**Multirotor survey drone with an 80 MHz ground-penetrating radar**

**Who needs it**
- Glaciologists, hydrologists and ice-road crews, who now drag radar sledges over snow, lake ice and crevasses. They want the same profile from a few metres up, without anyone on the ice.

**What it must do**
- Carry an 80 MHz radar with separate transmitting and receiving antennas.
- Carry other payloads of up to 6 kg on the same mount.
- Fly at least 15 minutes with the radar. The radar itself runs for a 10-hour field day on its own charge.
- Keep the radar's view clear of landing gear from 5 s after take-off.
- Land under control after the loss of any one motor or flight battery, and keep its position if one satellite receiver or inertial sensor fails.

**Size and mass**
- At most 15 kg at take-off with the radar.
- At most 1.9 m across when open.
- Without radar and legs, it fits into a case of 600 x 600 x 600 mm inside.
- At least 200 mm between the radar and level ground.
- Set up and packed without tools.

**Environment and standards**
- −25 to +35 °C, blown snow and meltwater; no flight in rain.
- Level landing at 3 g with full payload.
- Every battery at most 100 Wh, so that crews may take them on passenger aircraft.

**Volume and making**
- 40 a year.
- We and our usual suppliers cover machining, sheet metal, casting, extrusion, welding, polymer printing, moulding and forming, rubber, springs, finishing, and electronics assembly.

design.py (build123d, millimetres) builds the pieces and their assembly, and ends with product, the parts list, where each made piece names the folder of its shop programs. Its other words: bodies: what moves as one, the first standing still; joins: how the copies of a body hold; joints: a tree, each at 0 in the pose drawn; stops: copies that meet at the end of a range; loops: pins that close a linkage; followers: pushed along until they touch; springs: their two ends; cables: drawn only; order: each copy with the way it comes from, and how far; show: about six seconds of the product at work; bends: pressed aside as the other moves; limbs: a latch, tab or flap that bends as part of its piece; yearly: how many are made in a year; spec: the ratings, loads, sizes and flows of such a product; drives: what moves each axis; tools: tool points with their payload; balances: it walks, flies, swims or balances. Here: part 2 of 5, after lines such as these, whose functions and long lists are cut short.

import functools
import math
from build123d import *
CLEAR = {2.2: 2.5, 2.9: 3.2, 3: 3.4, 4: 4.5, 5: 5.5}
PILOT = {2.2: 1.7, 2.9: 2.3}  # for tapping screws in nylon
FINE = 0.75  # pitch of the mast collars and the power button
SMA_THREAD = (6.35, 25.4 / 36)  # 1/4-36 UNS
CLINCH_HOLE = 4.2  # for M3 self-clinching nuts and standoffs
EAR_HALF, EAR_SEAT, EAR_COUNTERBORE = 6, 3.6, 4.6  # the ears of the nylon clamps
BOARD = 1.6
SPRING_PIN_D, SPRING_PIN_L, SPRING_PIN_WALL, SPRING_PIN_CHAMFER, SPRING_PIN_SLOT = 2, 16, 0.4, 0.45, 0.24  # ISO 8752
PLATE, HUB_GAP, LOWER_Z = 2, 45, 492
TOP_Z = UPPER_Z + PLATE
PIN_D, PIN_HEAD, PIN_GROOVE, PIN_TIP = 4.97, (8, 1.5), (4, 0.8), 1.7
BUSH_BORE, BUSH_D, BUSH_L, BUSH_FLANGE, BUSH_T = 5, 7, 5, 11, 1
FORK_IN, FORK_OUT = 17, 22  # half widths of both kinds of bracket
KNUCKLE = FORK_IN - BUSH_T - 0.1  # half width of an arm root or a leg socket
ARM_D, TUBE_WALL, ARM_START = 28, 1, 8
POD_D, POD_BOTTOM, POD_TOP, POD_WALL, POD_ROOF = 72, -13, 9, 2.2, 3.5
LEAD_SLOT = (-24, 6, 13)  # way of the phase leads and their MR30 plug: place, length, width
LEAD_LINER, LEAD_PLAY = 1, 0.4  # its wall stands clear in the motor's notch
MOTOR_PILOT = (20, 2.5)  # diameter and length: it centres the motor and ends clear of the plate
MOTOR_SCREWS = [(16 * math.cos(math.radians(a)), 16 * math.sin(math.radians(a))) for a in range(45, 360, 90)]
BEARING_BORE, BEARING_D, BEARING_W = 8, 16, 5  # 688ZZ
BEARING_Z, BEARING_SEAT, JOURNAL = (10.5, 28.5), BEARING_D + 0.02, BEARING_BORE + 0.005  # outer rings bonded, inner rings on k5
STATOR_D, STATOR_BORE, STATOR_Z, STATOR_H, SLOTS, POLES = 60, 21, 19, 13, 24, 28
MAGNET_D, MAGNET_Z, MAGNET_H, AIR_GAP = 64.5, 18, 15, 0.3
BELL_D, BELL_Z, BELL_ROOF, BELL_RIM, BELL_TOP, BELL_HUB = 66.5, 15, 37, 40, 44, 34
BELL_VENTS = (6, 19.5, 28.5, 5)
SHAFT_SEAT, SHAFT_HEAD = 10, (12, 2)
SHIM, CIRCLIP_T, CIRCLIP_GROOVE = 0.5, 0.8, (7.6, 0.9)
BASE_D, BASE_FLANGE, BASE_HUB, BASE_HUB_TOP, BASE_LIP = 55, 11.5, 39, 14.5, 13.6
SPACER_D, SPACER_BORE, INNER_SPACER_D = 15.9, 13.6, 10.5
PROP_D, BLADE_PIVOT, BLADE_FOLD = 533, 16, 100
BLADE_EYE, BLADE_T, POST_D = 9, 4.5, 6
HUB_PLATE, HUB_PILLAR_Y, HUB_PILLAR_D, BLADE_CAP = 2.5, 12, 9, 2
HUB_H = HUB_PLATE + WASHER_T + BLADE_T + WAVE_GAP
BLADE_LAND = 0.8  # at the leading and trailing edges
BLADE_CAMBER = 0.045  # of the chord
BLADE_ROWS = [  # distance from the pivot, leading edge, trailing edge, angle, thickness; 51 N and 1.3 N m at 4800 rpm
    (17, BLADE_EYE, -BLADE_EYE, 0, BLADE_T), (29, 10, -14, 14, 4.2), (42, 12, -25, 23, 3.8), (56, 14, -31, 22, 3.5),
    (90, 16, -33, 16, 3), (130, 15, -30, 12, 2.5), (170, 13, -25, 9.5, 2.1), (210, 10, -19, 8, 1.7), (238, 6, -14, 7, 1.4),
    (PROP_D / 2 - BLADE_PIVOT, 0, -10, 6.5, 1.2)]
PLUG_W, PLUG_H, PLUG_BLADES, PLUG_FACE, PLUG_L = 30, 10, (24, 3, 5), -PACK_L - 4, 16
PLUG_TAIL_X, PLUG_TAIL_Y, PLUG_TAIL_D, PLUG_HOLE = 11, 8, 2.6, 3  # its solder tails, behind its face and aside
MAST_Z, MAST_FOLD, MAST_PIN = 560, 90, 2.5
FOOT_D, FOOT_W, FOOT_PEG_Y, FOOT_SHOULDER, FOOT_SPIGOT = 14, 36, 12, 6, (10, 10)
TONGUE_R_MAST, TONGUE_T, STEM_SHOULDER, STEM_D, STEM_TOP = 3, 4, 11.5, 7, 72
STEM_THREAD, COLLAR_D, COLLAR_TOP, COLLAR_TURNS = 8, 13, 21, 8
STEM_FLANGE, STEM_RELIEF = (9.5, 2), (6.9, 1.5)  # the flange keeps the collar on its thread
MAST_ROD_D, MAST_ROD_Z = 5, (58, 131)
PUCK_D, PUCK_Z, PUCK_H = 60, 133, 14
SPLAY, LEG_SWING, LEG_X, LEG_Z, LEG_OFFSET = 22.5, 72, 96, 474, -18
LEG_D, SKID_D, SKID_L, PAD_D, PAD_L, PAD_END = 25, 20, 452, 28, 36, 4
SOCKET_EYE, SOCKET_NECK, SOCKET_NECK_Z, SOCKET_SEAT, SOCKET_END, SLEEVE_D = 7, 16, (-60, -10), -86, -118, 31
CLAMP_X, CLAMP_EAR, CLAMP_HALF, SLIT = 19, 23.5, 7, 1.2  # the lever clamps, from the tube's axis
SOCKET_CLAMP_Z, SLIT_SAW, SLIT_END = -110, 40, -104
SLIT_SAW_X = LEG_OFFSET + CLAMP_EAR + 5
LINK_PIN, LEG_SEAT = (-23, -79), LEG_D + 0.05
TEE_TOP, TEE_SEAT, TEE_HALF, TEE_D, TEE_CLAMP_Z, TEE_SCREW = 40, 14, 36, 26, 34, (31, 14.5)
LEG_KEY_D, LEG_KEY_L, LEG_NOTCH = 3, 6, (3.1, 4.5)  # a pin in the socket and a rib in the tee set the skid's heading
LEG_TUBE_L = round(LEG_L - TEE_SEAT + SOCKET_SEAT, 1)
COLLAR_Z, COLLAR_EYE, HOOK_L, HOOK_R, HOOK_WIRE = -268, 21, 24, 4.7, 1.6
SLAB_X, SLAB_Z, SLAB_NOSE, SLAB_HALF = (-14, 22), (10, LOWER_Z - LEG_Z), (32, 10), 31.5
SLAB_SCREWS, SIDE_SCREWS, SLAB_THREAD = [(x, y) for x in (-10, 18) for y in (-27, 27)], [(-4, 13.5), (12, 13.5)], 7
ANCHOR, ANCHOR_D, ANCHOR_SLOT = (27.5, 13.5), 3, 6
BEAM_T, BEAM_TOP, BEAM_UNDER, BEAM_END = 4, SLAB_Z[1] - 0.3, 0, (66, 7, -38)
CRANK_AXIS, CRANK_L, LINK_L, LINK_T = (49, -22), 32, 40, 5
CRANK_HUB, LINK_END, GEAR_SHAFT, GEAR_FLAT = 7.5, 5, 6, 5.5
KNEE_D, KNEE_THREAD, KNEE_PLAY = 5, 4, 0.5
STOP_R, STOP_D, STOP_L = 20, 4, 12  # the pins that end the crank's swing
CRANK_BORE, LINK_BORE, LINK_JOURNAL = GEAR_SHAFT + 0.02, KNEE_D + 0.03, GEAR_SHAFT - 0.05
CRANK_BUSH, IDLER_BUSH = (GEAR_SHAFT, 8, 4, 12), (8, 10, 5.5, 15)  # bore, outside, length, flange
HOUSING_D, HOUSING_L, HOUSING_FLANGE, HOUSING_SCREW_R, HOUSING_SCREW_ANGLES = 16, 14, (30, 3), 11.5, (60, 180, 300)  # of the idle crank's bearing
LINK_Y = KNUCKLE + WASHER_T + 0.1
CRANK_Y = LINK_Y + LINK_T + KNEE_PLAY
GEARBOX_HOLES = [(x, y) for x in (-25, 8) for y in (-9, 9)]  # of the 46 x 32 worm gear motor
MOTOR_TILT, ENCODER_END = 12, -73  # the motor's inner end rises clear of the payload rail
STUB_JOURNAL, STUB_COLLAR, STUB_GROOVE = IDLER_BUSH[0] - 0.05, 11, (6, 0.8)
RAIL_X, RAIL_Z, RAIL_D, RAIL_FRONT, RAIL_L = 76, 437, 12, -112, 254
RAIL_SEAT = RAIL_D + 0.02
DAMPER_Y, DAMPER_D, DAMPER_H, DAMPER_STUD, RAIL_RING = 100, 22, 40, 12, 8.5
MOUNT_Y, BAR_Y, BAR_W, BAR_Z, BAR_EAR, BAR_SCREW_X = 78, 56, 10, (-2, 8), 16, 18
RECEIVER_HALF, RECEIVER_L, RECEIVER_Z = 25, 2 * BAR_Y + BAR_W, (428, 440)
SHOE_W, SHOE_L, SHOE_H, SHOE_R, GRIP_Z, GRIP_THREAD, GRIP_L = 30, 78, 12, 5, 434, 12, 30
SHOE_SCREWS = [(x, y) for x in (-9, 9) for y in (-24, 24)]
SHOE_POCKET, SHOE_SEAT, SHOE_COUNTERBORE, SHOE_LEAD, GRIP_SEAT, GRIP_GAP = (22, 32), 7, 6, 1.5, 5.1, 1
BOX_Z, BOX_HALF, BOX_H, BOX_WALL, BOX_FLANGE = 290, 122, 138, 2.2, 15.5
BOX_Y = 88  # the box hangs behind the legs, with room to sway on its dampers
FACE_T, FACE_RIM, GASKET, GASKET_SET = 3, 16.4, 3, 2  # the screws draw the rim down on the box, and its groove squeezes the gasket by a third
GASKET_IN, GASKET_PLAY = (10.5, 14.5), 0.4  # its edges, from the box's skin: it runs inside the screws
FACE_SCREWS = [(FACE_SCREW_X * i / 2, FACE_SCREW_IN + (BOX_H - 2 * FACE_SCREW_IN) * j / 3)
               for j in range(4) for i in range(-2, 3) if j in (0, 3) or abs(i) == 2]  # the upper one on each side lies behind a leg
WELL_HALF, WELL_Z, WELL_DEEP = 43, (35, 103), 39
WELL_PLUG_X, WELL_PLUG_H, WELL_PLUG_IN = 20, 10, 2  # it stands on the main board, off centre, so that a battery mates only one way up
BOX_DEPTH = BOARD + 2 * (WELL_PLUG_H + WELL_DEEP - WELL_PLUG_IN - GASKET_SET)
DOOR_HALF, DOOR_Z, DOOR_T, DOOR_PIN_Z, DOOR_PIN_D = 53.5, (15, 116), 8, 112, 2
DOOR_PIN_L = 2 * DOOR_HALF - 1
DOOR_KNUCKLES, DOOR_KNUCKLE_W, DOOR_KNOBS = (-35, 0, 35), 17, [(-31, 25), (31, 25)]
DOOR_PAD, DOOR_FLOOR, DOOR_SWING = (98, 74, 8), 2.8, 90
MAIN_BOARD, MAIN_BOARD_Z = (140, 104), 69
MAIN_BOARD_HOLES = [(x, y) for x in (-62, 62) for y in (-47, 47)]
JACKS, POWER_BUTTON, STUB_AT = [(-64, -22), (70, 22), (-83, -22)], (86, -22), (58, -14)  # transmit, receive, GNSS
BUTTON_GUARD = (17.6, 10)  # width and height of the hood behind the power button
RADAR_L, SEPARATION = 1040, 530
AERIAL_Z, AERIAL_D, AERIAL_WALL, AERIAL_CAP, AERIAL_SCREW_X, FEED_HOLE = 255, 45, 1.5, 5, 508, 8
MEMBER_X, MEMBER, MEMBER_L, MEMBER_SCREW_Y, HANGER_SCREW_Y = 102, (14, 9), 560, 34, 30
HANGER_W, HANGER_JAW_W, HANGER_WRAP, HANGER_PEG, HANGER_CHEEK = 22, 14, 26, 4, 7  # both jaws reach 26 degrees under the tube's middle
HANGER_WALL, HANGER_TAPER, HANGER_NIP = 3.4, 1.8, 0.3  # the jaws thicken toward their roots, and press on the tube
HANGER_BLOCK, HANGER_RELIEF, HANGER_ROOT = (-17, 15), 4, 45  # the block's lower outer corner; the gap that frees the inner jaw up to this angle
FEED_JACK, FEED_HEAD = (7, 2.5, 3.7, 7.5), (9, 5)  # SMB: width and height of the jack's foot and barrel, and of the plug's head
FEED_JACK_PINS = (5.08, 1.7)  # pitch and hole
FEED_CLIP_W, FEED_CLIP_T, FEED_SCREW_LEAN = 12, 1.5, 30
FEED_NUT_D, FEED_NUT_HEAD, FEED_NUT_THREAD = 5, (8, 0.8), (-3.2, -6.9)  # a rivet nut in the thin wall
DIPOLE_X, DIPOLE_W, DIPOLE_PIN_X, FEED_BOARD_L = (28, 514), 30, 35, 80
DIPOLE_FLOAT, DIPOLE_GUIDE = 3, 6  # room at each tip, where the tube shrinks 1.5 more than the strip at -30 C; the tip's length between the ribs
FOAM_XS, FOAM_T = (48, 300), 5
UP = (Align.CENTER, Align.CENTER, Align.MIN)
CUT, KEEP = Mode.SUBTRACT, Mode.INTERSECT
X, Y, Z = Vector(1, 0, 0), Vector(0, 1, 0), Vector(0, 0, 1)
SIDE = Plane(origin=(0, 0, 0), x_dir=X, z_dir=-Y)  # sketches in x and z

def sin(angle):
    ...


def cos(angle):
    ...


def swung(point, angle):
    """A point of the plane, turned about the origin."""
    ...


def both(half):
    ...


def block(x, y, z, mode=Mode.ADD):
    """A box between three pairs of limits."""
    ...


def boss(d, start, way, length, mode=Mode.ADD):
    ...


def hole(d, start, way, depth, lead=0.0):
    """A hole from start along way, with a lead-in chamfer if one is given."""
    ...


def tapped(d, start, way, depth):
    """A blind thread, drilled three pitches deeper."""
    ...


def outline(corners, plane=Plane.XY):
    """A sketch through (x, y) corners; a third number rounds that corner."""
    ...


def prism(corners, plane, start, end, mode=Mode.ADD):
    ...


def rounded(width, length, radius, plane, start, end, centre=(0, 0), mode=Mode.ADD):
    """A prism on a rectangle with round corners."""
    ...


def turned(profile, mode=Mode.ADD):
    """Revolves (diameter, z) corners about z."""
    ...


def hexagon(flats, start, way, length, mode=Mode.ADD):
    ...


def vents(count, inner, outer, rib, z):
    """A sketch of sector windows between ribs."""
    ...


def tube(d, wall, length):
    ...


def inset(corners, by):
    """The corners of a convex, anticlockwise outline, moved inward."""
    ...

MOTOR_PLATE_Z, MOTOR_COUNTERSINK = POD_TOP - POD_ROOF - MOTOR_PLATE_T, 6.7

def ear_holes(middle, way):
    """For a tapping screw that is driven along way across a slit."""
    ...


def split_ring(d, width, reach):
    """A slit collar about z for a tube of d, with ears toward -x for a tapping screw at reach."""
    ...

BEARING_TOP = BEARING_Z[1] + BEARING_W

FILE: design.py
BASE_FOOT = POD_TOP - MOTOR_PILOT[1]
BASE_SPIGOT = [(MOTOR_PILOT[0] - 0.8, BASE_FOOT), (MOTOR_PILOT[0], BASE_FOOT + 0.4), (MOTOR_PILOT[0], POD_TOP)]
BASE_OUTSIDE = [(BASE_D, POD_TOP), (BASE_D, BASE_FLANGE), (BASE_HUB, BASE_FLANGE), (BASE_HUB, BASE_HUB_TOP), (STATOR_BORE + 3, BASE_HUB_TOP), (STATOR_BORE + 3, STATOR_Z),
                (STATOR_BORE - 0.05, STATOR_Z), (STATOR_BORE - 0.05, BEARING_TOP + 0.5), (STATOR_BORE - 1.05, BEARING_TOP + 1)]
BASE_INSIDE = [(BEARING_D + 0.8, BASE_FOOT), (BEARING_SEAT, BASE_FOOT + 0.4), (BEARING_SEAT, BEARING_TOP), (BASE_LIP, BEARING_TOP), (BASE_LIP, BEARING_TOP + 1)]
NOTCH_END = LEAD_SLOT[0] + LEAD_SLOT[1] / 2 + LEAD_LINER + LEAD_PLAY
LEAD_NOTCH = [(x, side * (LEAD_SLOT[2] / 2 + LEAD_LINER + LEAD_PLAY), 3) for x, side in ((-BASE_D / 2 - 4, -1), (NOTCH_END, -1), (NOTCH_END, 1), (-BASE_D / 2 - 4, 1))]


def make_motor_base():
    with BuildPart() as base:
        turned(BASE_SPIGOT + BASE_OUTSIDE + BASE_INSIDE[::-1])
        for x, y in MOTOR_SCREWS:
            hole(3, (x, y, POD_TOP), Z, BASE_HUB_TOP - POD_TOP)
        prism(LEAD_NOTCH, Plane.XY, POD_TOP, BASE_FLANGE, CUT)
    return base.part


SPACER_L, INNER_SPACER_BORE = BEARING_Z[1] - BEARING_Z[0] - BEARING_W, BEARING_BORE + 0.2
INNER_SPACER_END = [(INNER_SPACER_D, 0), (INNER_SPACER_D, 2), (SPACER_BORE - 0.4, 3.5)]


def make_bearing_spacer():
    with BuildPart() as spacer:
        tube(SPACER_D, (SPACER_D - SPACER_BORE) / 2, SPACER_L)
    return spacer.part


def make_inner_spacer():
    """Backs the upper inner ring while the shaft is pressed in, so that no force passes the balls. Its belt keeps it centred until then."""
    with BuildPart() as spacer:
        turned([(INNER_SPACER_BORE, 0), *INNER_SPACER_END, *((d, SPACER_L - z) for d, z in reversed(INNER_SPACER_END)), (INNER_SPACER_BORE, SPACER_L)])
    return spacer.part


BELL_OUTSIDE = [(BELL_D, BELL_Z), (BELL_D, BELL_RIM - 2.5), (BELL_D - 5, BELL_RIM), (BELL_HUB + 3, BELL_RIM), (BELL_HUB, BELL_TOP)]
BELL_INSIDE = [(MAGNET_D + 0.65, BELL_Z), (MAGNET_D + 0.05, BELL_Z + 0.3), (MAGNET_D + 0.05, MAGNET_Z + MAGNET_H), (MAGNET_D - 2, MAGNET_Z + MAGNET_H),
               (MAGNET_D - 2, BELL_ROOF), (SHAFT_SEAT, BELL_ROOF), (SHAFT_SEAT, BELL_TOP)]


def make_bell():
    with BuildPart() as bell:
        turned(BELL_OUTSIDE + BELL_INSIDE[::-1])
        extrude(vents(*BELL_VENTS, BELL_ROOF), BELL_TOP - BELL_ROOF, dir=Z, mode=CUT)
        for y in both(HUB_PILLAR_Y):
            hole(3, (0, y, BELL_ROOF), Z, BELL_TOP - BELL_ROOF)
    return bell.part


CIRCLIP_Z = BEARING_Z[0] - SHIM - CIRCLIP_T
CIRCLIP_GROOVE_Z, SHAFT_END = CIRCLIP_Z + CIRCLIP_GROOVE[1], CIRCLIP_Z - 1.7
SHAFT_OUTSIDE = [(BEARING_BORE - 0.8, SHAFT_END), (JOURNAL, SHAFT_END + 0.4), (JOURNAL, BEARING_TOP), (SHAFT_SEAT - 0.37, BEARING_TOP), (SHAFT_SEAT + 0.03, BEARING_TOP + 0.8),
                 (SHAFT_SEAT + 0.03, BELL_TOP), (SHAFT_HEAD[0] - 0.05, BELL_TOP), (SHAFT_HEAD[0] - 0.05, BELL_TOP + SHAFT_HEAD[1])]


def make_motor_shaft():
    groove, width = CIRCLIP_GROOVE
    with BuildPart() as shaft:
        turned([(0, SHAFT_END), *SHAFT_OUTSIDE, (0, BELL_TOP + SHAFT_HEAD[1])])
        turned([(groove, CIRCLIP_GROOVE_Z - width), (SHAFT_SEAT, CIRCLIP_GROOVE_Z - width), (SHAFT_SEAT, CIRCLIP_GROOVE_Z), (groove, CIRCLIP_GROOVE_Z)], CUT)
    return shaft.part


def hub_plan():
    """The outline of the blade hub and its cap: round the two eyes and the two pillars."""
    eye, pillar = BLADE_EYE - 1, HUB_PILLAR_D / 2 + 0.5
    lean = math.degrees(math.atan2(HUB_PILLAR_Y, BLADE_PIVOT))
    angle = 90 - lean - math.degrees(math.asin((eye - pillar) / math.hypot(BLADE_PIVOT, HUB_PILLAR_Y)))
    x, y = BLADE_PIVOT + eye / cos(angle), HUB_PILLAR_Y + pillar / sin(angle)
    return [(x, 0, eye), (0, y, pillar), (-x, 0, eye), (0, -y, pillar)]


def make_blade_hub():
    with BuildPart() as hub:
        prism(hub_plan(), Plane.XY, 0, HUB_PLATE)
        for side in (-1, 1):
            boss(POST_D, (side * BLADE_PIVOT, 0, 0), Z, HUB_H)
            hole(3, (side * BLADE_PIVOT, 0, 0), Z, HUB_H)
            boss(HUB_PILLAR_D, (0, side * HUB_PILLAR_Y, 0), Z, HUB_H)  # stops the folded blades
            hole(CLEAR[3], (0, side * HUB_PILLAR_Y, 0), Z, HUB_H)
        hole(SHAFT_HEAD[0], (0, 0, 0), Z, HUB_PLATE)
    return hub.part


def make_blade_cap():
    with BuildPart() as cap:
        prism(hub_plan(), Plane.XY, 0, BLADE_CAP)
        with Locations(*[(x, 0) for x in both(BLADE_PIVOT)], *[(0, y) for y in both(HUB_PILLAR_Y)]):
            Hole(CLEAR[3] / 2)
        Hole(5)
    return cap.part


def blade_rows(count=24):
    """The blade's rows at even steps, on curves that never overshoot the given ones."""
    rates = [[(v - u) / (b[0] - a[0]) for u, v in zip(a, b)] for a, b in zip(BLADE_ROWS, BLADE_ROWS[1:])]
    slopes = [rates[0], *([2 * p * q / (p + q) if p * q > 0 else 0 for p, q in zip(a, b)] for a, b in zip(rates, rates[1:])), rates[-1]]
    rows = []
    for i in range(count):
        x = BLADE_ROWS[0][0] + (BLADE_ROWS[-1][0] - BLADE_ROWS[0][0]) * i / (count - 1)
        k = min(sum(row[0] <= x for row in BLADE_ROWS), len(rates)) - 1
        h = BLADE_ROWS[k + 1][0] - BLADE_ROWS[k][0]
        t = (x - BLADE_ROWS[k][0]) / h
        rows.append([(1 + 2 * t) * (1 - t) ** 2 * a + t * (1 - t) ** 2 * h * p + t * t * (3 - 2 * t) * b + t * t * (t - 1) * h * q
                     for a, b, p, q in zip(BLADE_ROWS[k], BLADE_ROWS[k + 1], slopes[k], slopes[k + 1])])
    return rows


AEROFOIL = ((0, 0), (0.08, 0.62), (0.2, 0.93), (0.35, 1), (0.55, 0.85), (0.78, 0.46), (1, 0))  # share of the chord, share of the thickness


def root_share(x):
    """At the root the blade's section fills out to a flat rectangle."""
    return max(0.0, 1 - (x - BLADE_ROWS[0][0]) / 30) ** 2


def camber_line(x, lead, trail, angle):
    rise = 4 * BLADE_CAMBER * (lead - trail) / cos(angle) * (1 - root_share(x))
    return [(x, y := lead + (trail - lead) * u, y * math.tan(math.radians(angle)) + rise * u * (1 - u)) for u, _ in AEROFOIL]


def aerofoil(x, lead, trail, angle, thick):
    """One section of the blade."""
    upper, lower = [], []
    for (_, y, z), (_, full) in zip(camber_line(x, lead, trail, angle), AEROFOIL):
        half = (BLADE_LAND + (thick - BLADE_LAND) * (full + (1 - full) * root_share(x))) / 2
        upper.append((x, y, z + half))
        lower.append((x, y, z - half))
    steps = list(range(len(upper)))
    return Wire([Edge.make_spline(upper, parameters=steps), Edge.make_line(upper[-1], lower[-1]),
                 Edge.make_spline(lower[::-1], parameters=steps), Edge.make_line(lower[0], upper[0])])


@functools.cache
def make_blade_ccw():
    with BuildPart() as blade:
        add(Solid.make_loft([aerofoil(*row) for row in blade_rows()]))
        block((0, BLADE_ROWS[0][0]), both(BLADE_EYE), both(BLADE_T / 2))
        Cylinder(BLADE_EYE, BLADE_T)
        Cylinder(POST_D / 2 + 0.1, BLADE_T, mode=CUT)
    return blade.part


def make_blade_cw():
    return mirror(make_blade_ccw(), Plane.XZ)


# ================================================================ Masts

def make_mast_foot():
    base = TOP_Z - MAST_Z
    with BuildPart() as foot:
        rounded(FOOT_D, FOOT_W, 3, Plane.XY, base, base + 5)
        prism([(-FOOT_W / 2 + 4, base + 5), (FOOT_W / 2 - 4, base + 5), (5, base + 15), (-5, base + 15)], Plane.YZ, *both(4))
        boss(FOOT_D, (0, 0, base), Z, FOOT_SHOULDER - base)
        boss(FOOT_SPIGOT[0] - 0.2, (0, 0, 0), Z, FOOT_SPIGOT[1])
        block((-TONGUE_R_MAST, FOOT_D), both(TONGUE_T / 2 + 0.15), (-TONGUE_R_MAST, FOOT_SPIGOT[1]), CUT)  # its back and floor stop the mast
        hole(MAST_PIN + 0.05, (0, -FOOT_D / 2, 0), Y, FOOT_D)
        hole(4, (0, 0, base), Z, 4)  # for a heat-set insert
        hole(CLEAR[3], (0, 0, base), Z, 7)
        for y in both(FOOT_PEG_Y):
            boss(CLEAR[3] - 0.3, (0, y, base), -Z, PLATE - 0.2)
    return foot.part


STEM_FLANGE_Z = COLLAR_TOP + COLLAR_TURNS * FINE
STEM_THREAD_TOP = STEM_FLANGE_Z - STEM_RELIEF[1]
STEM_UPPER = [(STEM_D - 1, STEM_TOP), (STEM_D, STEM_TOP - 0.5), (STEM_D, STEM_FLANGE_Z + STEM_FLANGE[1] + 1.25), (STEM_FLANGE[0], STEM_FLANGE_Z + STEM_FLANGE[1])]


def make_mast_stem():
    r = TONGUE_R_MAST
    with BuildPart() as stem:
        turned([(0, STEM_TOP), *STEM_UPPER, (STEM_FLANGE[0], STEM_FLANGE_Z), (STEM_RELIEF[0], STEM_FLANGE_Z), (STEM_RELIEF[0], STEM_THREAD_TOP),
                (STEM_THREAD, STEM_THREAD_TOP), (STEM_THREAD, STEM_SHOULDER), (0, STEM_SHOULDER)])
        prism([(-r, STEM_SHOULDER), (-r, -r, r - 0.05), (r, -r, r - 0.05), (r, STEM_SHOULDER)], SIDE, *both(TONGUE_T / 2))
        hole(MAST_PIN + 0.1, (0, -r, 0), Y, 2 * r)
        hole(MAST_ROD_D + 0.1, (0, 0, STEM_TOP), -Z, STEM_TOP - MAST_ROD_Z[0])
    return stem.part


MAST_COLLAR_OUTSIDE = [(COLLAR_D - 0.6, FOOT_SHOULDER), (COLLAR_D, FOOT_SHOULDER + 0.3), (COLLAR_D, FOOT_SHOULDER + 7), (COLLAR_D - 3, COLLAR_TOP)]
MAST_COLLAR_SKIRT = FOOT_SPIGOT[1] + 1.5


def make_mast_collar():
    with BuildPart() as collar:
        turned([*MAST_COLLAR_OUTSIDE, (STEM_THREAD, COLLAR_TOP), (STEM_THREAD, MAST_COLLAR_SKIRT), (FOOT_SPIGOT[0], MAST_COLLAR_SKIRT), (FOOT_SPIGOT[0], FOOT_SHOULDER)])
    return collar.part


def make_mast_rod():
    with BuildPart() as rod:
        tube(MAST_ROD_D, TUBE_WALL, MAST_ROD_Z[1] - MAST_ROD_Z[0])
    return rod.part


def make_puck_holder():
    with BuildPart() as holder:
        turned([(0, 0), (PUCK_D, 0), (PUCK_D, -4, 2), (14, -4), (8.5, -11), (0, -11)])
        extrude(vents(4, 9, PUCK_D / 2 - 5, 5, -4), 4, dir=Z, mode=CUT)
        hole(MAST_ROD_D + 0.2, (0, 0, MAST_ROD_Z[1] - PUCK_Z), -Z, 12)
        block((-2.5, 2.5), (-PUCK_D / 2 - 2.5, -PUCK_D / 2 + 2), (-3, 0))
        block((-2.5, 2.5), (-PUCK_D / 2 - 2.5, -PUCK_D / 2 - 0.2), (0, 9))  # the tab that points the puck forward
    return holder.part


# ================================================================ Legs and retracts

LUG_SIDE = [(-8, SLAB_Z[0]), (-8, -8, 7.9), (8, -8, 7.9), (8, SLAB_Z[0])]


def make_leg_bracket():
    under, top = SLAB_Z
    nose, nose_half = SLAB_NOSE
    with BuildPart() as bracket:
        half = [(SLAB_X[0], SLAB_HALF, 2), (SLAB_X[1], SLAB_HALF, 2), (SLAB_X[1], nose_half, 3.5), (nose, nose_half, 2)]
        prism(half + [(x, -y, r) for x, y, r in reversed(half)], Plane.XY, under, top)
        for side in (-1, 1):
            prism(LUG_SIDE, SIDE, *sorted((side * FORK_IN, side * FORK_OUT)))
        rounded(30, ANCHOR_SLOT, 2.9, Plane.XY, under, top, (ANCHOR[0] + 9, 0), CUT)
        hole(BUSH_BORE, (0, FORK_OUT, 0), -Y, 2 * FORK_OUT)
        hole(ANCHOR_D - 0.02, (ANCHOR[0], nose_half, ANCHOR[1]), -Y, 2 * nose_half)
        for x, y in SLAB_SCREWS:
            hole(3, (x, y, top), -Z, top - under)
        for x, z in SIDE_SCREWS:
            for side in (-1, 1):
                tapped(3, (x, side * SLAB_HALF, z), Y * -side, SLAB_THREAD)
    return bracket.part


SOCKET_WAIST = (LEG_OFFSET + 2, SOCKET_NECK_Z[0])
SOCKET_LEAN = math.degrees(math.atan2(-SOCKET_WAIST[0], -SOCKET_WAIST[1]))
SOCKET_SIDE = [(*swung((-SOCKET_EYE, SOCKET_EYE), -SOCKET_LEAN), SOCKET_EYE - 0.1), (SOCKET_WAIST[0] - SOCKET_EYE / cos(SOCKET_LEAN), SOCKET_WAIST[1], 6),
               (LEG_OFFSET - KNUCKLE, SOCKET_WAIST[1] - 13, 4), (LEG_OFFSET - KNUCKLE, SOCKET_END), (LEG_OFFSET + CLAMP_EAR, SOCKET_END), (LEG_OFFSET + CLAMP_EAR, SLIT_END, 4),
               (LEG_OFFSET + KNUCKLE, SOCKET_SEAT - 6, 6), (LEG_OFFSET + KNUCKLE, SOCKET_WAIST[1] - 10, 4), (SOCKET_WAIST[0] + SOCKET_EYE / cos(SOCKET_LEAN), SOCKET_WAIST[1], 6),
               (*swung((SOCKET_EYE, SOCKET_EYE), -SOCKET_LEAN), SOCKET_EYE - 0.1)]
LEG_KEY_AT = (LEG_OFFSET - SLEEVE_D / 2, 0, SOCKET_SEAT - 2.5)


def sleeve_plan():
    """The leg socket's sleeve with its clamp ear, seen along the tube."""
    with BuildSketch(Plane.XY.offset(SOCKET_END)) as sketch:
        with Locations((LEG_OFFSET, 0)):
            Circle(SLEEVE_D / 2)
            Rectangle(CLAMP_EAR, 2 * CLAMP_HALF, align=(Align.MIN, Align.CENTER))
        fillet(sketch.vertices().filter_by_position(Axis.X, LEG_OFFSET + 1, LEG_OFFSET + SLEEVE_D / 2), 5.1)
    return sketch.sketch


def make_leg_socket():
    with BuildPart() as socket:
        extrude(sleeve_plan(), SOCKET_SEAT - SOCKET_END)
        block(both(40), both(KNUCKLE), (SOCKET_SEAT, 2 * SOCKET_EYE))
        prism(SOCKET_SIDE, SIDE, *both(KNUCKLE), KEEP)
        for side in (-1, 1):
            block(both(40), (side * SOCKET_NECK / 2, side * KNUCKLE), SOCKET_NECK_Z, CUT)
        hole(LEG_SEAT, (LEG_OFFSET, 0, SOCKET_END), Z, SOCKET_SEAT - SOCKET_END, 0.4)
        hole(BUSH_D, (0, KNUCKLE, 0), -Y, 2 * KNUCKLE, 0.3)
        hole(GEAR_SHAFT, (LINK_PIN[0], KNUCKLE, LINK_PIN[1]), -Y, 2 * KNUCKLE, 0.3)
        hole(LEG_KEY_D - 0.02, LEG_KEY_AT, X, LEG_KEY_L)
        hole(CLEAR[3], (LEG_OFFSET + CLAMP_X, 0, SOCKET_CLAMP_Z), Y, CLAMP_HALF)
        hole(3, (LEG_OFFSET + CLAMP_X, 0, SOCKET_CLAMP_Z), -Y, CLAMP_HALF)
        rounded(SLIT_SAW, 2 * SLIT_SAW, SLIT_SAW / 2 - 0.01, SIDE, *both(SLIT / 2), (SLIT_SAW_X, SLIT_END - SLIT_SAW / 2), CUT)
    return socket.part


def crank_angle(pin, bend):
    """The crank's direction when the link's other end is at pin; the knee bends outward if bend is 1."""
    span = math.dist(CRANK_AXIS, pin)
    lean = math.degrees(math.acos((CRANK_L ** 2 + span ** 2 - LINK_L ** 2) / (2 * CRANK_L * span)))
    return math.degrees(math.atan2(pin[1] - CRANK_AXIS[1], pin[0] - CRANK_AXIS[0])) % 360 + bend * lean


PIN_DOWN = swung(LINK_PIN, SPLAY)
CRANK_DOWN = crank_angle(PIN_DOWN, -1)  # past centre: the weight presses the cranks on their stops, not on the worm
CRANK_SWING = round((crank_angle(swung(LINK_PIN, SPLAY + LEG_SWING), 1) - CRANK_DOWN) % 360)
STOP_LEAD = math.degrees(math.asin((LINK_END + STOP_D / 2) / STOP_R))
STOP_SPOTS = [(CRANK_AXIS[0] + STOP_R * cos(a), CRANK_AXIS[1] + STOP_R * sin(a)) for a in (CRANK_DOWN - STOP_LEAD, CRANK_DOWN + CRANK_SWING + STOP_LEAD)]


def both_retracts(spots):
    """Points of one retract, as they lie on the beam."""
    return [(LEG_X + x, *more) for x, *more in spots] + [(-LEG_X - x, *more) for x, *more in reversed(spots)]


def about_crank(spots, angle=0):
    return [(CRANK_AXIS[0] + x, CRANK_AXIS[1] + z) for x, z in (swung(spot, angle) for spot in spots)]


HOUSING_HOLES = [swung((HOUSING_SCREW_R, 0), a) for a in HOUSING_SCREW_ANGLES]
BEAM_SEATS = {CRANK_BUSH[1]: both_retracts([CRANK_AXIS])[:1], HOUSING_D: both_retracts([CRANK_AXIS])[1:], STOP_D - 0.02: both_retracts(STOP_SPOTS)}
BEAM_THREADS = both_retracts(about_crank(HOUSING_HOLES))[len(HOUSING_HOLES):]


def make_retract_beam():
    """Two of them tie the retracts together and bear the legs' moment. One end carries a motor, the other the bearing of an idle crank."""
    end, high, low = BEAM_END
    half = [(-24, BEAM_UNDER, 20), (-8, -9, 8), (11, -9, 5), (16, low, 4), (end, low, 2), (end, high, 2), (SLAB_X[1] + 8, high, 3), (SLAB_X[1] + 2, BEAM_TOP, 2)]
    motor_screws = both_retracts(about_crank(GEARBOX_HOLES, -MOTOR_TILT))[:len(GEARBOX_HOLES)]
    with BuildPart() as beam:
        prism(both_retracts(half), Plane.XY, 0, BEAM_T)
        for d, spots in (*BEAM_SEATS.items(), (CLEAR[3], both_retracts(SIDE_SCREWS) + motor_screws), (3, BEAM_THREADS), (PIN_HEAD[0] + 1, both_retracts([(0, 0)]))):
            with Locations(*spots):
                Hole(d / 2)
    return beam.part


HOUSING_SPIGOT = [(HOUSING_D - 0.65, -BEAM_T), (HOUSING_D - 0.05, 0.3 - BEAM_T), (HOUSING_D - 0.05, 0), (HOUSING_FLANGE[0], 0)]
HOUSING_BODY = [(HOUSING_D - 0.6, HOUSING_L), (HOUSING_D, HOUSING_L - 0.3), (HOUSING_D, HOUSING_FLANGE[1]), HOUSING_FLANGE]


def make_idler_housing():
    """Its flange lies on the beam at z = 0. Two bushes, far apart, bear the idle crank's tilting moment."""
    bore = IDLER_BUSH[1]
    with BuildPart() as housing:
        turned([*HOUSING_SPIGOT, *reversed(HOUSING_BODY), (bore + 0.6, HOUSING_L), (bore, HOUSING_L - 0.3), (bore, 0.3 - BEAM_T), (bore + 0.6, -BEAM_T)])
        for x, y in HOUSING_HOLES:
            hole(CLEAR[3], (x, y, 0), Z, HOUSING_FLANGE[1])
    return housing.part


def lever(length, bore, eye):
    """A hub, and an arm with an eye."""
    prism([(0, -LINK_END), (length, -LINK_END), (length, LINK_END), (0, LINK_END)], Plane.XY, 0, LINK_T)
    boss(2 * CRANK_HUB, (0, 0, 0), Z, LINK_T)
    boss(2 * LINK_END, (length, 0, 0), Z, LINK_T)
    hole(bore, (0, 0, 0), Z, LINK_T)
    hole(eye, (length, 0, 0), Z, LINK_T)


def make_crank():
    with BuildPart() as crank:
        lever(CRANK_L, CRANK_BORE, KNEE_THREAD)
        hole(SPRING_PIN_D, (0, -CRANK_HUB, LINK_T / 2), Y, 2 * CRANK_HUB)  # a cross pin carries the torque
    return crank.part


def make_link():
    with BuildPart() as link:
        lever(LINK_L, GEAR_SHAFT, LINK_BORE)
        hole(3, (0, 0, LINK_T / 2), -X, CRANK_HUB)  # its set screw bears on the shaft's flat
    return link.part


LINK_SHAFT_HALF = LINK_Y + LINK_T


def make_link_shaft():
    """Turns in the leg's socket and makes the two links one, so that the idle crank follows the driven one."""
    d, half = LINK_JOURNAL, LINK_SHAFT_HALF
    with BuildPart() as shaft:
        turned([(0, -half), (d - 0.6, -half), (d, 0.3 - half), (d, half - 0.3), (d - 0.6, half), (0, half)])
        for side in (-1, 1):
            block((-GEAR_SHAFT, GEAR_SHAFT / 2 - GEAR_FLAT), both(GEAR_SHAFT), (side * (LINK_Y + 0.5), side * half), CUT)
    return shaft.part


STUB_SHOULDER = SLAB_HALF - BUSH_T - CRANK_Y - 0.1
STUB_CLIP = SLAB_HALF + BEAM_T + HOUSING_L + BUSH_T - CRANK_Y + 0.1
STUB_END = STUB_CLIP + STUB_GROOVE[1] + 1.5


def make_idler_stub():
    journal, (groove, width) = STUB_JOURNAL, STUB_GROOVE
    with BuildPart() as stub:
        turned([(0, 0), (GEAR_SHAFT - 0.6, 0), (GEAR_SHAFT, 0.3), (GEAR_SHAFT, LINK_T), (STUB_COLLAR, LINK_T), (STUB_COLLAR, STUB_SHOULDER), (journal, STUB_SHOULDER),
                (journal, STUB_CLIP), (groove, STUB_CLIP), (groove, STUB_CLIP + width), (journal, STUB_CLIP + width), (journal, STUB_END - 0.4), (journal - 0.8, STUB_END), (0, STUB_END)])
        hole(SPRING_PIN_D, (0, -GEAR_SHAFT / 2, LINK_T / 2), Y, GEAR_SHAFT)
    return stub.part


def leg_notch(z):
    """At each end of the leg's tube, seen from outside its wall."""
    wide, deep = LEG_NOTCH
    return outline([(i * wide / 2, z + j * deep, wide / 2 - 0.05) for i, j in ((-1, -1), (1, -1), (1, 1), (-1, 1))], Plane.YZ.offset(-LEG_D / 2))


def make_leg_tube():
    with BuildPart() as leg:
        tube(LEG_D, TUBE_WALL, LEG_TUBE_L)
        for z in (0, LEG_TUBE_L):
            extrude(leg_notch(z), 2 * TUBE_WALL, dir=X, mode=CUT)
    return leg.part


def make_spring_collar():
    with BuildPart() as collar:
        for side in (-1, 1):
            prism([(LEG_D / 2, -4), (COLLAR_EYE + 3, -4, 3), (COLLAR_EYE + 3, 4, 3), (LEG_D / 2, 4)], SIDE, *sorted((side * 1.6, side * 4)))
        boss(3.5, (COLLAR_EYE, -2, 0), Y, 4)  # the bar that the spring's hook goes round
        split_ring(LEG_D, 8, LEG_D / 2 + 5)
    return collar.part

def make_tee():
    screw_y, screw_z = TEE_SCREW
    with BuildPart() as tee:
        boss(TEE_D, (0, -TEE_HALF, 0), Y, 2 * TEE_HALF)
        turned([(0, 0), (TEE_D - 1, 0), (SLEEVE_D, TEE_SEAT), (SLEEVE_D, TEE_TOP, 1), (0, TEE_TOP)])
        prism([(0, TEE_CLAMP_Z - 6), (CLAMP_EAR + 1, TEE_CLAMP_Z - 6, 5), (CLAMP_EAR + 1, TEE_TOP, 5), (0, TEE_TOP)], SIDE, *both(CLAMP_HALF))
        for side in (-1, 1):
            rounded(9, 18, 4, Plane.YZ, *both(EAR_HALF), (side * screw_y, screw_z - 5))
            block(both(SLIT / 2), (side * 19, side * TEE_HALF), (0, 22), CUT)
            ear_holes((0, side * screw_y, screw_z), X)
        hole(SKID_D + 0.1, (0, -TEE_HALF, 0), Y, 2 * TEE_HALF, 0.5)
        hole(LEG_D + 0.1, (0, 0, TEE_TOP), -Z, TEE_TOP - TEE_SEAT, 0.5)
        block((-LEG_D / 2 - 1, 2 - LEG_D / 2), both(LEG_NOTCH[0] / 2 - 0.1), (TEE_SEAT, TEE_SEAT + 2.8))
        hole(PILOT[2.9], (0, 0, TEE_SEAT), -Z, TEE_SEAT)  # this screw enters the skid and keeps it centred
        block((0, CLAMP_EAR + 1), both(SLIT / 2), (TEE_SEAT + 6, TEE_TOP), CUT)
        hole(CLEAR[3], (CLAMP_X, -CLAMP_HALF, TEE_CLAMP_Z), Y, 2 * CLAMP_HALF)
        hole(4, (CLAMP_X, CLAMP_HALF, TEE_CLAMP_Z), -Y, 4)  # for a heat-set insert
    return tee.part


def make_skid():
    with BuildPart() as skid:
        tube(SKID_D, TUBE_WALL, SKID_L)
        hole(CLEAR[2.9], (0, 0, SKID_L / 2), X, SKID_D)
    return skid.part


def make_skid_pad():
    with BuildPart() as pad:
        turned([(0, 0), (SKID_D - 0.3, 0), (SKID_D - 0.3, PAD_END - PAD_L), (PAD_D - 1, PAD_END - PAD_L, 1.5), (PAD_D, PAD_END, 3), (0, PAD_END)])
    return pad.part


# ================================================================ Payload rails and mount

RAIL_STUD_HOLES = [y - RAIL_FRONT for y in both(DAMPER_Y)]
RAIL_PIN_HOLES = [MOUNT_Y + y - RAIL_FRONT for y in both(BAR_Y)]


def make_rail():
    """The dampers' studs and the cross bars' pins enter it, so that the antennas keep their place beside the swinging skids"""
    with BuildPart() as rail:
        tube(RAIL_D, TUBE_WALL, RAIL_L)
        for z in RAIL_STUD_HOLES:
            hole(CLEAR[4], (0, 0, z), X, RAIL_D)
        for z in RAIL_PIN_HOLES:
            hole(SPRING_PIN_D, (-RAIL_D / 2, 0, z), X, RAIL_D)
    return rail.part


HANGER_TOP = LOWER_Z - DAMPER_H - RAIL_Z


def make_rail_hanger():
    """About the rail, which lies along z; the damper is toward +y, and the ears point outward."""
    with BuildPart() as hanger:
        block(both(6), (0, HANGER_TOP), both(6))
        split_ring(RAIL_D, 12, RAIL_D / 2 + 6)
        hole(5, (0, HANGER_TOP, 0), -Y, 6)  # for a heat-set insert
        hole(CLEAR[4], (0, HANGER_TOP, 0), -Y, HANGER_TOP)
    return hanger.part


BAR_CLAMP_X = RAIL_X + RAIL_D / 2 + 5.5
BAR_HALF = [(RAIL_X + BAR_EAR, BAR_Z[1], 2), (RAIL_X + BAR_EAR, -RAIL_RING, 2), (RAIL_X - RAIL_RING, -RAIL_RING, 6), (RAIL_X - RAIL_RING - 6, BAR_Z[0], 6),
            (RECEIVER_HALF + 5, BAR_Z[0]), (RECEIVER_HALF + 5, RECEIVER_Z[1] - RAIL_Z, 2.6)]
BAR_SIDE = BAR_HALF + [(-c[0], *c[1:]) for c in reversed(BAR_HALF)]


def make_cross_bar():
    seat, high = RECEIVER_Z[1] - RAIL_Z, BAR_Z[1]
    with BuildPart() as bar:
        prism(BAR_SIDE, SIDE, *both(BAR_W / 2))
        for side in (-1, 1):
            hole(RAIL_SEAT, (side * RAIL_X, BAR_W / 2, 0), -Y, BAR_W, 0.3)
            block((side * RAIL_X, side * (RAIL_X + BAR_EAR)), both(BAR_W / 2), both(SLIT / 2), CUT)
            hole(SPRING_PIN_D, (side * RAIL_X, 0, high), -Z, high + RAIL_RING)
            hole(CLEAR[3], (side * BAR_CLAMP_X, 0, 0), Z, high)
            hole(3, (side * BAR_CLAMP_X, 0, 0), -Z, RAIL_RING)
            hole(CLEAR[3], (side * BAR_SCREW_X, 0, seat), Z, high - seat)
    return bar.part


RECEIVER_SCREWS = [(x, y) for y in both(BAR_Y) for x in both(BAR_SCREW_X)]
GRIP_PLAIN = (RECEIVER_L - SHOE_L - 0.2) / 2 - GRIP_THREAD
GRIP_SOCKET = GRIP_L - GRIP_GAP - (RECEIVER_L - SHOE_L) / 2


def make_receiver():
    high = RECEIVER_Z[1] - RECEIVER_Z[0]
    with BuildPart() as receiver:
        half = [(RECEIVER_HALF, -RECEIVER_L / 2, 3), (RECEIVER_HALF, 12 - RECEIVER_L / 2, 3), (SHOE_W / 2 + 3, 22 - RECEIVER_L / 2, 8)]
        half += [(x, -y, r) for x, y, r in reversed(half)]
        prism(half + [(-x, -y, r) for x, y, r in half], Plane.XY, 0, high)
        rounded(SHOE_W + 0.2, SHOE_L + 0.2, SHOE_R + 0.1, Plane.XY, 0, high, mode=CUT)
        chamfer(receiver.faces().sort_by(Axis.Z)[0].inner_wires()[0].edges(), SHOE_LEAD)
        hole(5, (0, -RECEIVER_L / 2, GRIP_Z - RECEIVER_Z[0]), Y, RECEIVER_L)
        for side in (-1, 1):
            hole(CLEAR[5], (0, side * RECEIVER_L / 2, GRIP_Z - RECEIVER_Z[0]), Y * -side, GRIP_PLAIN)
        for x, y in RECEIVER_SCREWS:
            hole(3, (x, y, 0), Z, high)
    return receiver.part


def make_shoe():
    with BuildPart() as shoe:
        rounded(SHOE_W, SHOE_L, SHOE_R, Plane.XY, 0, SHOE_H)
        chamfer(shoe.faces().sort_by(Axis.Z)[-1].edges(), SHOE_LEAD)
        rounded(*SHOE_POCKET, 5.5, Plane.XY, 0, SHOE_H, mode=CUT)
        for x, y in SHOE_SCREWS:
            hole(CLEAR[3], (x, y, 0), Z, SHOE_H)
            hole(SHOE_COUNTERBORE, (x, y, SHOE_SEAT), Z, SHOE_H)
        for side in (-1, 1):
            hole(GRIP_SEAT, (0, side * SHOE_L / 2, GRIP_Z - BOX_Z - BOX_H), Y * -side, GRIP_SOCKET, 0.4)  # the grip screw's tip carries the radar
    return shoe.part


# ================================================================ Radar

def box_plan(by):
    """The radar box's outline in x and z, by so much inside its skin."""
    right = [(BOX_HALF, 0), (BOX_HALF, BOX_H)]
    return [(*p, max(6 - by, 2)) for p in inset(right + [(-x, z) for x, z in reversed(right)], by)]


MEMBER_SCREWS = [(x, y) for x in both(MEMBER_X) for y in both(MEMBER_SCREW_Y)]
SHOE_INSERTS = [(x, y + MOUNT_Y - BOX_Y) for x, y in SHOE_SCREWS]


def make_radar_box():
    end = BOX_DEPTH / 2
    with BuildPart() as box:
        prism(box_plan(0), SIDE, -end, end)
        prism(box_plan(BOX_WALL), SIDE, 3 - end, end - 3, CUT)
        prism(box_plan(BOX_FLANGE), SIDE, -end, end, CUT)
        for side in (-1, 1):
            for x, z in FACE_SCREWS:
                boss(10.4, (x, side * end, z), Y * -side, 12)
                hole(PILOT[2.9], (x, side * end, z), Y * -side, 10.5)
        for x, y in MEMBER_SCREWS:
            boss(11, (x, y, 0), Z, 11)
            hole(5, (x, y, 0), Z, 6)  # for a heat-set insert
            hole(CLEAR[4], (x, y, 0), Z, 9)
        for x, y in SHOE_INSERTS:
            boss(9, (x, y, BOX_H), -Z, 9)
            hole(4, (x, y, BOX_H), -Z, 4)
            hole(CLEAR[3], (x, y, BOX_H), -Z, 7)
        for x, z in MAIN_BOARD_HOLES:  # tabs for the main board
            block((x - 4, x + 4), (BOARD / 2, BOARD / 2 + 9), (MAIN_BOARD_Z + z - math.copysign(4, z), BOX_H - 1 if z > 0 else 1))
            hole(PILOT[2.9], (x, BOARD / 2, MAIN_BOARD_Z + z), Y, 9)
        for x, y in JACKS:
            hole(SMA_THREAD[0] + 0.35, (x, y, 0), Z, BOX_WALL)
        (x, y), (wide, high) = POWER_BUTTON, BUTTON_GUARD
        rounded(wide, wide, 3, Plane.XY, -high, 0, POWER_BUTTON)
        rounded(wide - 2.8, wide, 1.6, Plane.XY, -high, 0, (x, y - 1.4), CUT)
        hole(12.3, (x, y, 0), Z, BOX_WALL)
        hole(SMA_THREAD[0] + 0.35, (*STUB_AT, BOX_H), -Z, BOX_WALL)
    return box.part


def make_face_gasket():
    """Self-adhesive closed-cell EPDM foam."""
    with BuildPart() as gasket:
        prism(box_plan(GASKET_IN[0]), Plane.XY, 0, GASKET)
        prism(box_plan(GASKET_IN[1]), Plane.XY, 0, GASKET, CUT)
    return gasket.part


WELL_MID = sum(WELL_Z) / 2
DOOR_PIN_Y = -FACE_T - DOOR_T / 2


def make_face_plate():
    """Its inner face is y = 0. It carries a battery's well and the door's knuckles."""
    high = WELL_Z[1] - WELL_Z[0]
    with BuildPart() as face:
        prism(box_plan(0), SIDE, -GASKET_SET, FACE_T)
        prism(box_plan(GASKET_IN[0] - GASKET_PLAY), SIDE, -GASKET_SET, 0, CUT)
        prism(box_plan(GASKET_IN[1] + GASKET_PLAY), SIDE, -GASKET_SET, 0)
        prism(box_plan(FACE_RIM), SIDE, -GASKET_SET, 0, CUT)
        fillet(face.faces().sort_by(Axis.Y)[0].edges(), 1.2)
        rounded(2 * WELL_HALF + 3.2, high + 3.2, 4.6, SIDE, -WELL_DEEP - 2, 0, (0, WELL_MID))
        rounded(2 * WELL_HALF, high, 3, SIDE, -WELL_DEEP, FACE_T, (0, WELL_MID), CUT)
        rounded(PLUG_W + 1.2, PLUG_H + 1.2, 0.5, SIDE, -WELL_DEEP - 2, -WELL_DEEP, (WELL_PLUG_X, WELL_MID), CUT)  # it goes over the main board's plug
        for x in DOOR_KNUCKLES:
            prism([(-FACE_T, DOOR_PIN_Z - 3.5), (DOOR_PIN_Y - 3.5, DOOR_PIN_Z - 3.5, 3.4), (DOOR_PIN_Y - 3.5, DOOR_PIN_Z + 3.5, 3.4), (-FACE_T, DOOR_PIN_Z + 3.5)],
                  Plane.YZ, x - DOOR_KNUCKLE_W / 2, x + DOOR_KNUCKLE_W / 2)
        hole(DOOR_PIN_D + 0.1, (-DOOR_HALF, DOOR_PIN_Y, DOOR_PIN_Z), X, 2 * DOOR_HALF)
        for x, z in DOOR_KNOBS:
            boss(10, (x, 0, z), Y, 7)
            hole(5, (x, -FACE_T, z), Y, 6)  # for a heat-set insert
            hole(CLEAR[4], (x, -FACE_T, z), Y, 8)
        for x, z in FACE_SCREWS:
            hole(CLEAR[2.9], (x, GASKET_SET, z), -Y, GASKET_SET + FACE_T)
    return face.part


def make_door():
    low, high = DOOR_Z
    back, front = -FACE_T, -FACE_T - DOOR_T
    with BuildPart() as door:
        prism([(back, low), (front, low, 2), (front, high), (back, high, 3.9)], Plane.YZ, *both(DOOR_HALF))  # the square corner stops it open
        prism([(-DOOR_HALF, low, 4), (DOOR_HALF, low, 4), (DOOR_HALF, high), (-DOOR_HALF, high)], SIDE, -back, -front, KEEP)
        rounded(DOOR_PAD[0] + 1, DOOR_PAD[1] + 1, 4, SIDE, -back, -front - DOOR_FLOOR, (0, WELL_MID), CUT)
        for x in DOOR_KNUCKLES:
            block((x - DOOR_KNUCKLE_W / 2 - 0.3, x + DOOR_KNUCKLE_W / 2 + 0.3), (front, back), (DOOR_PIN_Z - 4.3, high), CUT)
        hole(DOOR_PIN_D + 0.3, (-DOOR_HALF, DOOR_PIN_Y, DOOR_PIN_Z), X, 2 * DOOR_HALF)
        for x, z in DOOR_KNOBS:
            hole(CLEAR[4], (x, back, z), -Y, DOOR_T)
    return door.part


def make_door_pad():
    """Seals the well and presses the battery home."""
    with BuildPart() as pad:
        rounded(*DOOR_PAD[:2], 4, Plane.XY, 0, DOOR_PAD[2])
    return pad.part


def make_door_pin():
    with BuildPart() as pin:
        Cylinder(DOOR_PIN_D / 2, DOOR_PIN_L)
    return pin.part


def make_main_board():
    with BuildPart() as board:
        Box(*MAIN_BOARD, BOARD, align=UP)
        with Locations(*MAIN_BOARD_HOLES):
            Hole(CLEAR[2.9] / 2)
        with Locations(*[(x + dx, WELL_MID - MAIN_BOARD_Z) for x in both(WELL_PLUG_X) for dx in both(PLUG_TAIL_Y)]):
            Hole(PLUG_HOLE / 2)
    return board.part


MEMBER_HOLES = [BOX_Y + y for y in both(MEMBER_SCREW_Y)] + list(both(SEPARATION / 2 - HANGER_SCREW_Y))


def make_cross_member():
    with BuildPart() as member:
        Box(MEMBER[0], MEMBER_L, MEMBER[1])
        with Locations(*[(0, y) for y in MEMBER_HOLES]):
            Hole(CLEAR[4] / 2)
    return member.part


HANGER_SEAT = BOX_Z - MEMBER[1] - AERIAL_Z


def make_hanger():
    """A clip about the antenna tube, which lies along x; the box is toward +y. The tube spreads its jaws by 5, at 1.1 % of strain;
    35 N pull it out again, so that two clips hold 17 times an antenna's weight."""
    r, out = AERIAL_D / 2, AERIAL_D / 2 + HANGER_WALL
    (near, low), far, top = HANGER_BLOCK, HANGER_SCREW_Y + 6, HANGER_SEAT + HANGER_CHEEK
    with BuildPart() as hanger:
        prism([(near, low), (far, low, 3), (far, top, 2), (near, top, 3)], Plane.YZ, *both(HANGER_W / 2))
        with BuildSketch(Plane.YZ):
            with BuildLine(mode=Mode.PRIVATE) as way:
                CenterArc((0, HANGER_TAPER), out + HANGER_RELIEF / 2, 0, HANGER_ROOT)
            SlotArc(way.wire(), HANGER_RELIEF)
        extrude(amount=HANGER_W / 2, both=True, mode=CUT)
        boss(2 * out, (-HANGER_W / 2, 0, HANGER_TAPER), X, HANGER_W)
        fillet(hanger.edges().filter_by(Axis.X).sort_by_distance((0, near, r))[0], HANGER_RELIEF)
        for side in (-1, 1):
            jaw, body = side * HANGER_JAW_W / 2, side * (HANGER_W / 2 + 1)
            prism([(jaw, -out), (jaw, 0, 10), (body, 9), (body, -out)], SIDE, *both(out + 2), CUT)
        block(both(HANGER_JAW_W / 2), (-out - 2, -r), (-1.5, 1.5))  # the finger tab
        hole(AERIAL_D - 2 * HANGER_NIP, (-HANGER_W / 2, 0, HANGER_NIP), X, HANGER_W)
        prism([(0, HANGER_NIP), swung((-2 * out, 0), HANGER_WRAP), (0, -2 * out), swung((2 * out, 0), -HANGER_WRAP)], Plane.YZ, *both(HANGER_W / 2), CUT)
        block(both(MEMBER[0] / 2 + 0.15), (near - 2 * HANGER_RELIEF, far), (HANGER_SEAT, top), CUT)
        turned([(0, r + 1), (HANGER_PEG - 0.3, r + 1), (HANGER_PEG - 0.3, r - 0.5), (HANGER_PEG - 2.8, r - 3), (0, r - 3)])  # the coned peg keeps the tube from sliding and turning
        hole(5, (0, HANGER_SCREW_Y, HANGER_SEAT), -Z, 6)  # for a heat-set insert
        hole(CLEAR[4], (0, HANGER_SCREW_Y, HANGER_SEAT), -Z, 8)
    return hanger.part


AERIAL_HALF = RADAR_L / 2 - AERIAL_CAP
FEED_SCREW_WAY = Z * cos(FEED_SCREW_LEAN) - Y * sin(FEED_SCREW_LEAN)
FEED_SCREW_AT = FEED_SCREW_WAY * (AERIAL_D / 2 + FEED_NUT_HEAD[1] + FEED_CLIP_T)
AERIAL_HOLES = [(FEED_HOLE, 0, Z), (FEED_NUT_D, 0, FEED_SCREW_WAY), *((HANGER_PEG, x, Z) for x in both(MEMBER_X)), *((CLEAR[2.2], x, -Y) for x in both(AERIAL_SCREW_X))]


def make_antenna_tube():
    with BuildPart() as aerial:
        boss(AERIAL_D, (-AERIAL_HALF, 0, 0), X, 2 * AERIAL_HALF)
        hole(AERIAL_D - 2 * AERIAL_WALL, (-AERIAL_HALF, 0, 0), X, 2 * AERIAL_HALF)
        for d, x, way in AERIAL_HOLES:
            hole(d, (x, 0, 0), way, AERIAL_D)
    return aerial.part


def make_feed_clip():
    """Screwed on the antenna tube, it holds the feed cable's plug down on its jack."""
    r, (wide, high), t = AERIAL_D / 2, FEED_HEAD, FEED_CLIP_T
    with BuildPart() as clip:
        boss(2 * (r + t), (-FEED_CLIP_W / 2, 0, 0), X, FEED_CLIP_W)
        prism([(0, 0), (0, 2 * r), swung((0, 2 * r), FEED_SCREW_LEAN + 15)], Plane.YZ, *both(FEED_CLIP_W / 2), KEEP)
        prism([(wide / 2, r - 1), (wide / 2, r + high + t, 1), (-wide / 2 - t, r + high + t, 2), (-wide / 2 - t, r - 1)], Plane.YZ, *both(FEED_CLIP_W / 2))
        boss(FEED_NUT_HEAD[0] + 2.6, FEED_SCREW_AT, -FEED_SCREW_WAY, 2.5 * t)
        hole(AERIAL_D, (-FEED_CLIP_W / 2, 0, 0), X, FEED_CLIP_W)
        block(both(wide / 2 + 0.2), (-wide / 2 - 0.2, wide), (0, r + high), CUT)
        hole(CLEAR[3], FEED_SCREW_AT, -FEED_SCREW_WAY, t)
        hole(FEED_NUT_HEAD[0] + 0.6, FEED_SCREW_AT - FEED_SCREW_WAY * t, -FEED_SCREW_WAY, 2 * t)
    return clip.part


def make_end_cap():
    plug, floor = AERIAL_D - 2 * AERIAL_WALL - 0.6, DIPOLE_X[1] + DIPOLE_FLOAT - AERIAL_HALF
    screw = AERIAL_SCREW_X - AERIAL_HALF
    with BuildPart() as cap:
        turned([(0, floor), (plug - 4, floor), (plug - 4, -14), (plug - 1.4, -14), (plug, -13), (plug, 0), (AERIAL_D, 0), (AERIAL_D, AERIAL_CAP, 3.5), (0, AERIAL_CAP)])
        block(both(4), (1 - plug / 2, -DIPOLE_W / 2 - 0.4), (screw - 4, floor))
        hole(PILOT[2.2], (0, -plug / 2, screw), Y, 6)
        for side in (-1, 1):  # two ribs hold the dipole strip level and let it slide
            block((side * (BOARD / 2 + 0.3), side * 2.7), both(DIPOLE_W / 2 - 1), (floor - DIPOLE_FLOAT - DIPOLE_GUIDE, floor))
    return cap.part


def make_dipole_strip():
    with BuildPart() as strip:
        block(DIPOLE_X, both(DIPOLE_W / 2), (0, BOARD))
    return strip.part


def make_feed_board():
    with BuildPart() as board:
        Box(FEED_BOARD_L, DIPOLE_W, BOARD, align=UP)
        with GridLocations(FEED_JACK_PINS[0], FEED_JACK_PINS[0], 2, 2):
            Hole(FEED_JACK_PINS[1] / 2)
    return board.part


def make_foam_spacer():
    with BuildPart() as spacer:
        Cylinder(AERIAL_D / 2 - AERIAL_WALL, FOAM_T, align=UP)
        block(both(DIPOLE_W / 2), (-BOARD / 2, BOARD / 2 + 2), (0, FOAM_T), CUT)  # the resistors pass above the strip
    return spacer.part


# ================================================================ Bought parts

def shank(d, length):
    turned([(0, 0), (d, 0), (d, 0.12 * d - length), (0.77 * d, -length), (0, -length)])


def make_cap_screw(d, length):
    head = {3: 5.5, 4: 7}[d]
    with BuildPart() as screw:  # ISO 4762
        shank(d, length)
        turned([(0, 0), (head, 0), (head, 0.9 * d), (0.9 * head, d), (0, d)])
        hexagon({3: 2.5, 4: 3}[d], (0, 0, d), -Z, 0.55 * d, CUT)
    return screw.part


def make_button_screw(d, length):
    with BuildPart() as screw:  # ISO 7380
        shank(d, length)
        turned([(0, 0), (1.9 * d, 0), (1.9 * d, 0.08 * d), (1.55 * d, 0.42 * d, 0.6 * d), (0.9 * d, 0.55 * d), (0, 0.55 * d)])
        hexagon({3: 2, 4: 2.5}[d], (0, 0, 0.55 * d), -Z, 0.35 * d, CUT)
    return screw.part


def make_tapping_screw(d, length):
    high = 0.83 * d
    with BuildPart() as screw:
        turned([(0, -length), (0.2 * d, -length), (d, 0.8 * d - length), (d, 0), (1.9 * d, 0), (1.9 * d, high, 0.4 * d), (0, high)])
        block(both(0.5 * d), both(0.1 * d), (high / 2, high), CUT)
        block(both(0.1 * d), both(0.5 * d), (high / 2, high), CUT)
    return screw.part


def make_countersunk_screw(d, length):
    with BuildPart() as screw:  # ISO 10642
        shank(d, length)
        turned([(0, 0), (MOTOR_COUNTERSINK, 0), (d, (d - MOTOR_COUNTERSINK) / 2), (0, (d - MOTOR_COUNTERSINK) / 2)])
        hexagon(2, (0, 0, 0), -Z, 1.1, CUT)
    return screw.part


def make_shoulder_screw(d, shoulder, thread, length):
    head, top = d + 4, shoulder + (d + 3) / 2
    with BuildPart() as screw:
        shank(thread, length)
        turned([(0, 0), (d, 0), (d, shoulder), (head, shoulder), (head, top - 0.3), (head - 0.6, top), (0, top)])
        hexagon(d / 2, (0, 0, top), -Z, 0.4 * d, CUT)
    return screw.part


def make_set_screw():
    with BuildPart() as screw:  # ISO 4026 M3 x 4
        shank(3, 4)
        hexagon(1.5, (0, 0, 0), -Z, 1.5, CUT)
    return screw.part


def make_thumb_screw(d, length, head, high, key=0):
    with BuildPart() as screw:
        shank(d, length)
        turned([(0, 0), (0.7 * head, 0), (head, 0.35 * high), (head, high, 1), (0, high)])
        with Locations((0, 0, high / 2)), PolarLocations(head / 2 + 0.5, 12):
            Cylinder(0.9, high, mode=CUT)
        if key:
            hexagon(key, (0, 0, high), -Z, key, CUT)
    return screw.part


def make_clamp_lever():
    with BuildPart() as lever:
        shank(3, 2 * CLAMP_HALF)
        turned([(0, 0), (8, 0), (8, 7), (9.5, 8), (9.5, 12.5, 1), (0, 12.5)])
        prism([(0, -2.5), (21, -2.2, 2), (21, 2.2, 2), (0, 2.5)], Plane.XY, 9, 11.5)
        hole(4.5, (0, 0, 12.5), -Z, 1)
    return lever.part


def make_ring(bore, outside, high, start=0.0):
    """A washer, shim, insert, standoff or bearing ring."""
    with BuildPart() as ring:
        turned([(bore, start), (outside, start), (outside, start + high), (bore, start + high)])
    return ring.part


def make_clinch_nut():
    with BuildPart() as nut:
        turned([(3, -0.9), (CLINCH_HOLE, -0.9), (CLINCH_HOLE, 0), (6.3, 0), (6.3, 1.5), (3, 1.5)])
    return nut.part


def make_thin_nut(d, flats, high):
    with BuildPart() as nut:
        hexagon(flats, (0, 0, 0), Z, high)
        hole(d, (0, 0, 0), Z, high)
    return nut.part


def make_dowel(d, length):
    with BuildPart() as dowel:  # ISO 2338
        turned([(0, 0), (0.8 * d, 0), (d, 0.1 * d), (d, length - 0.1 * d), (0.8 * d, length), (0, length)])
    return dowel.part
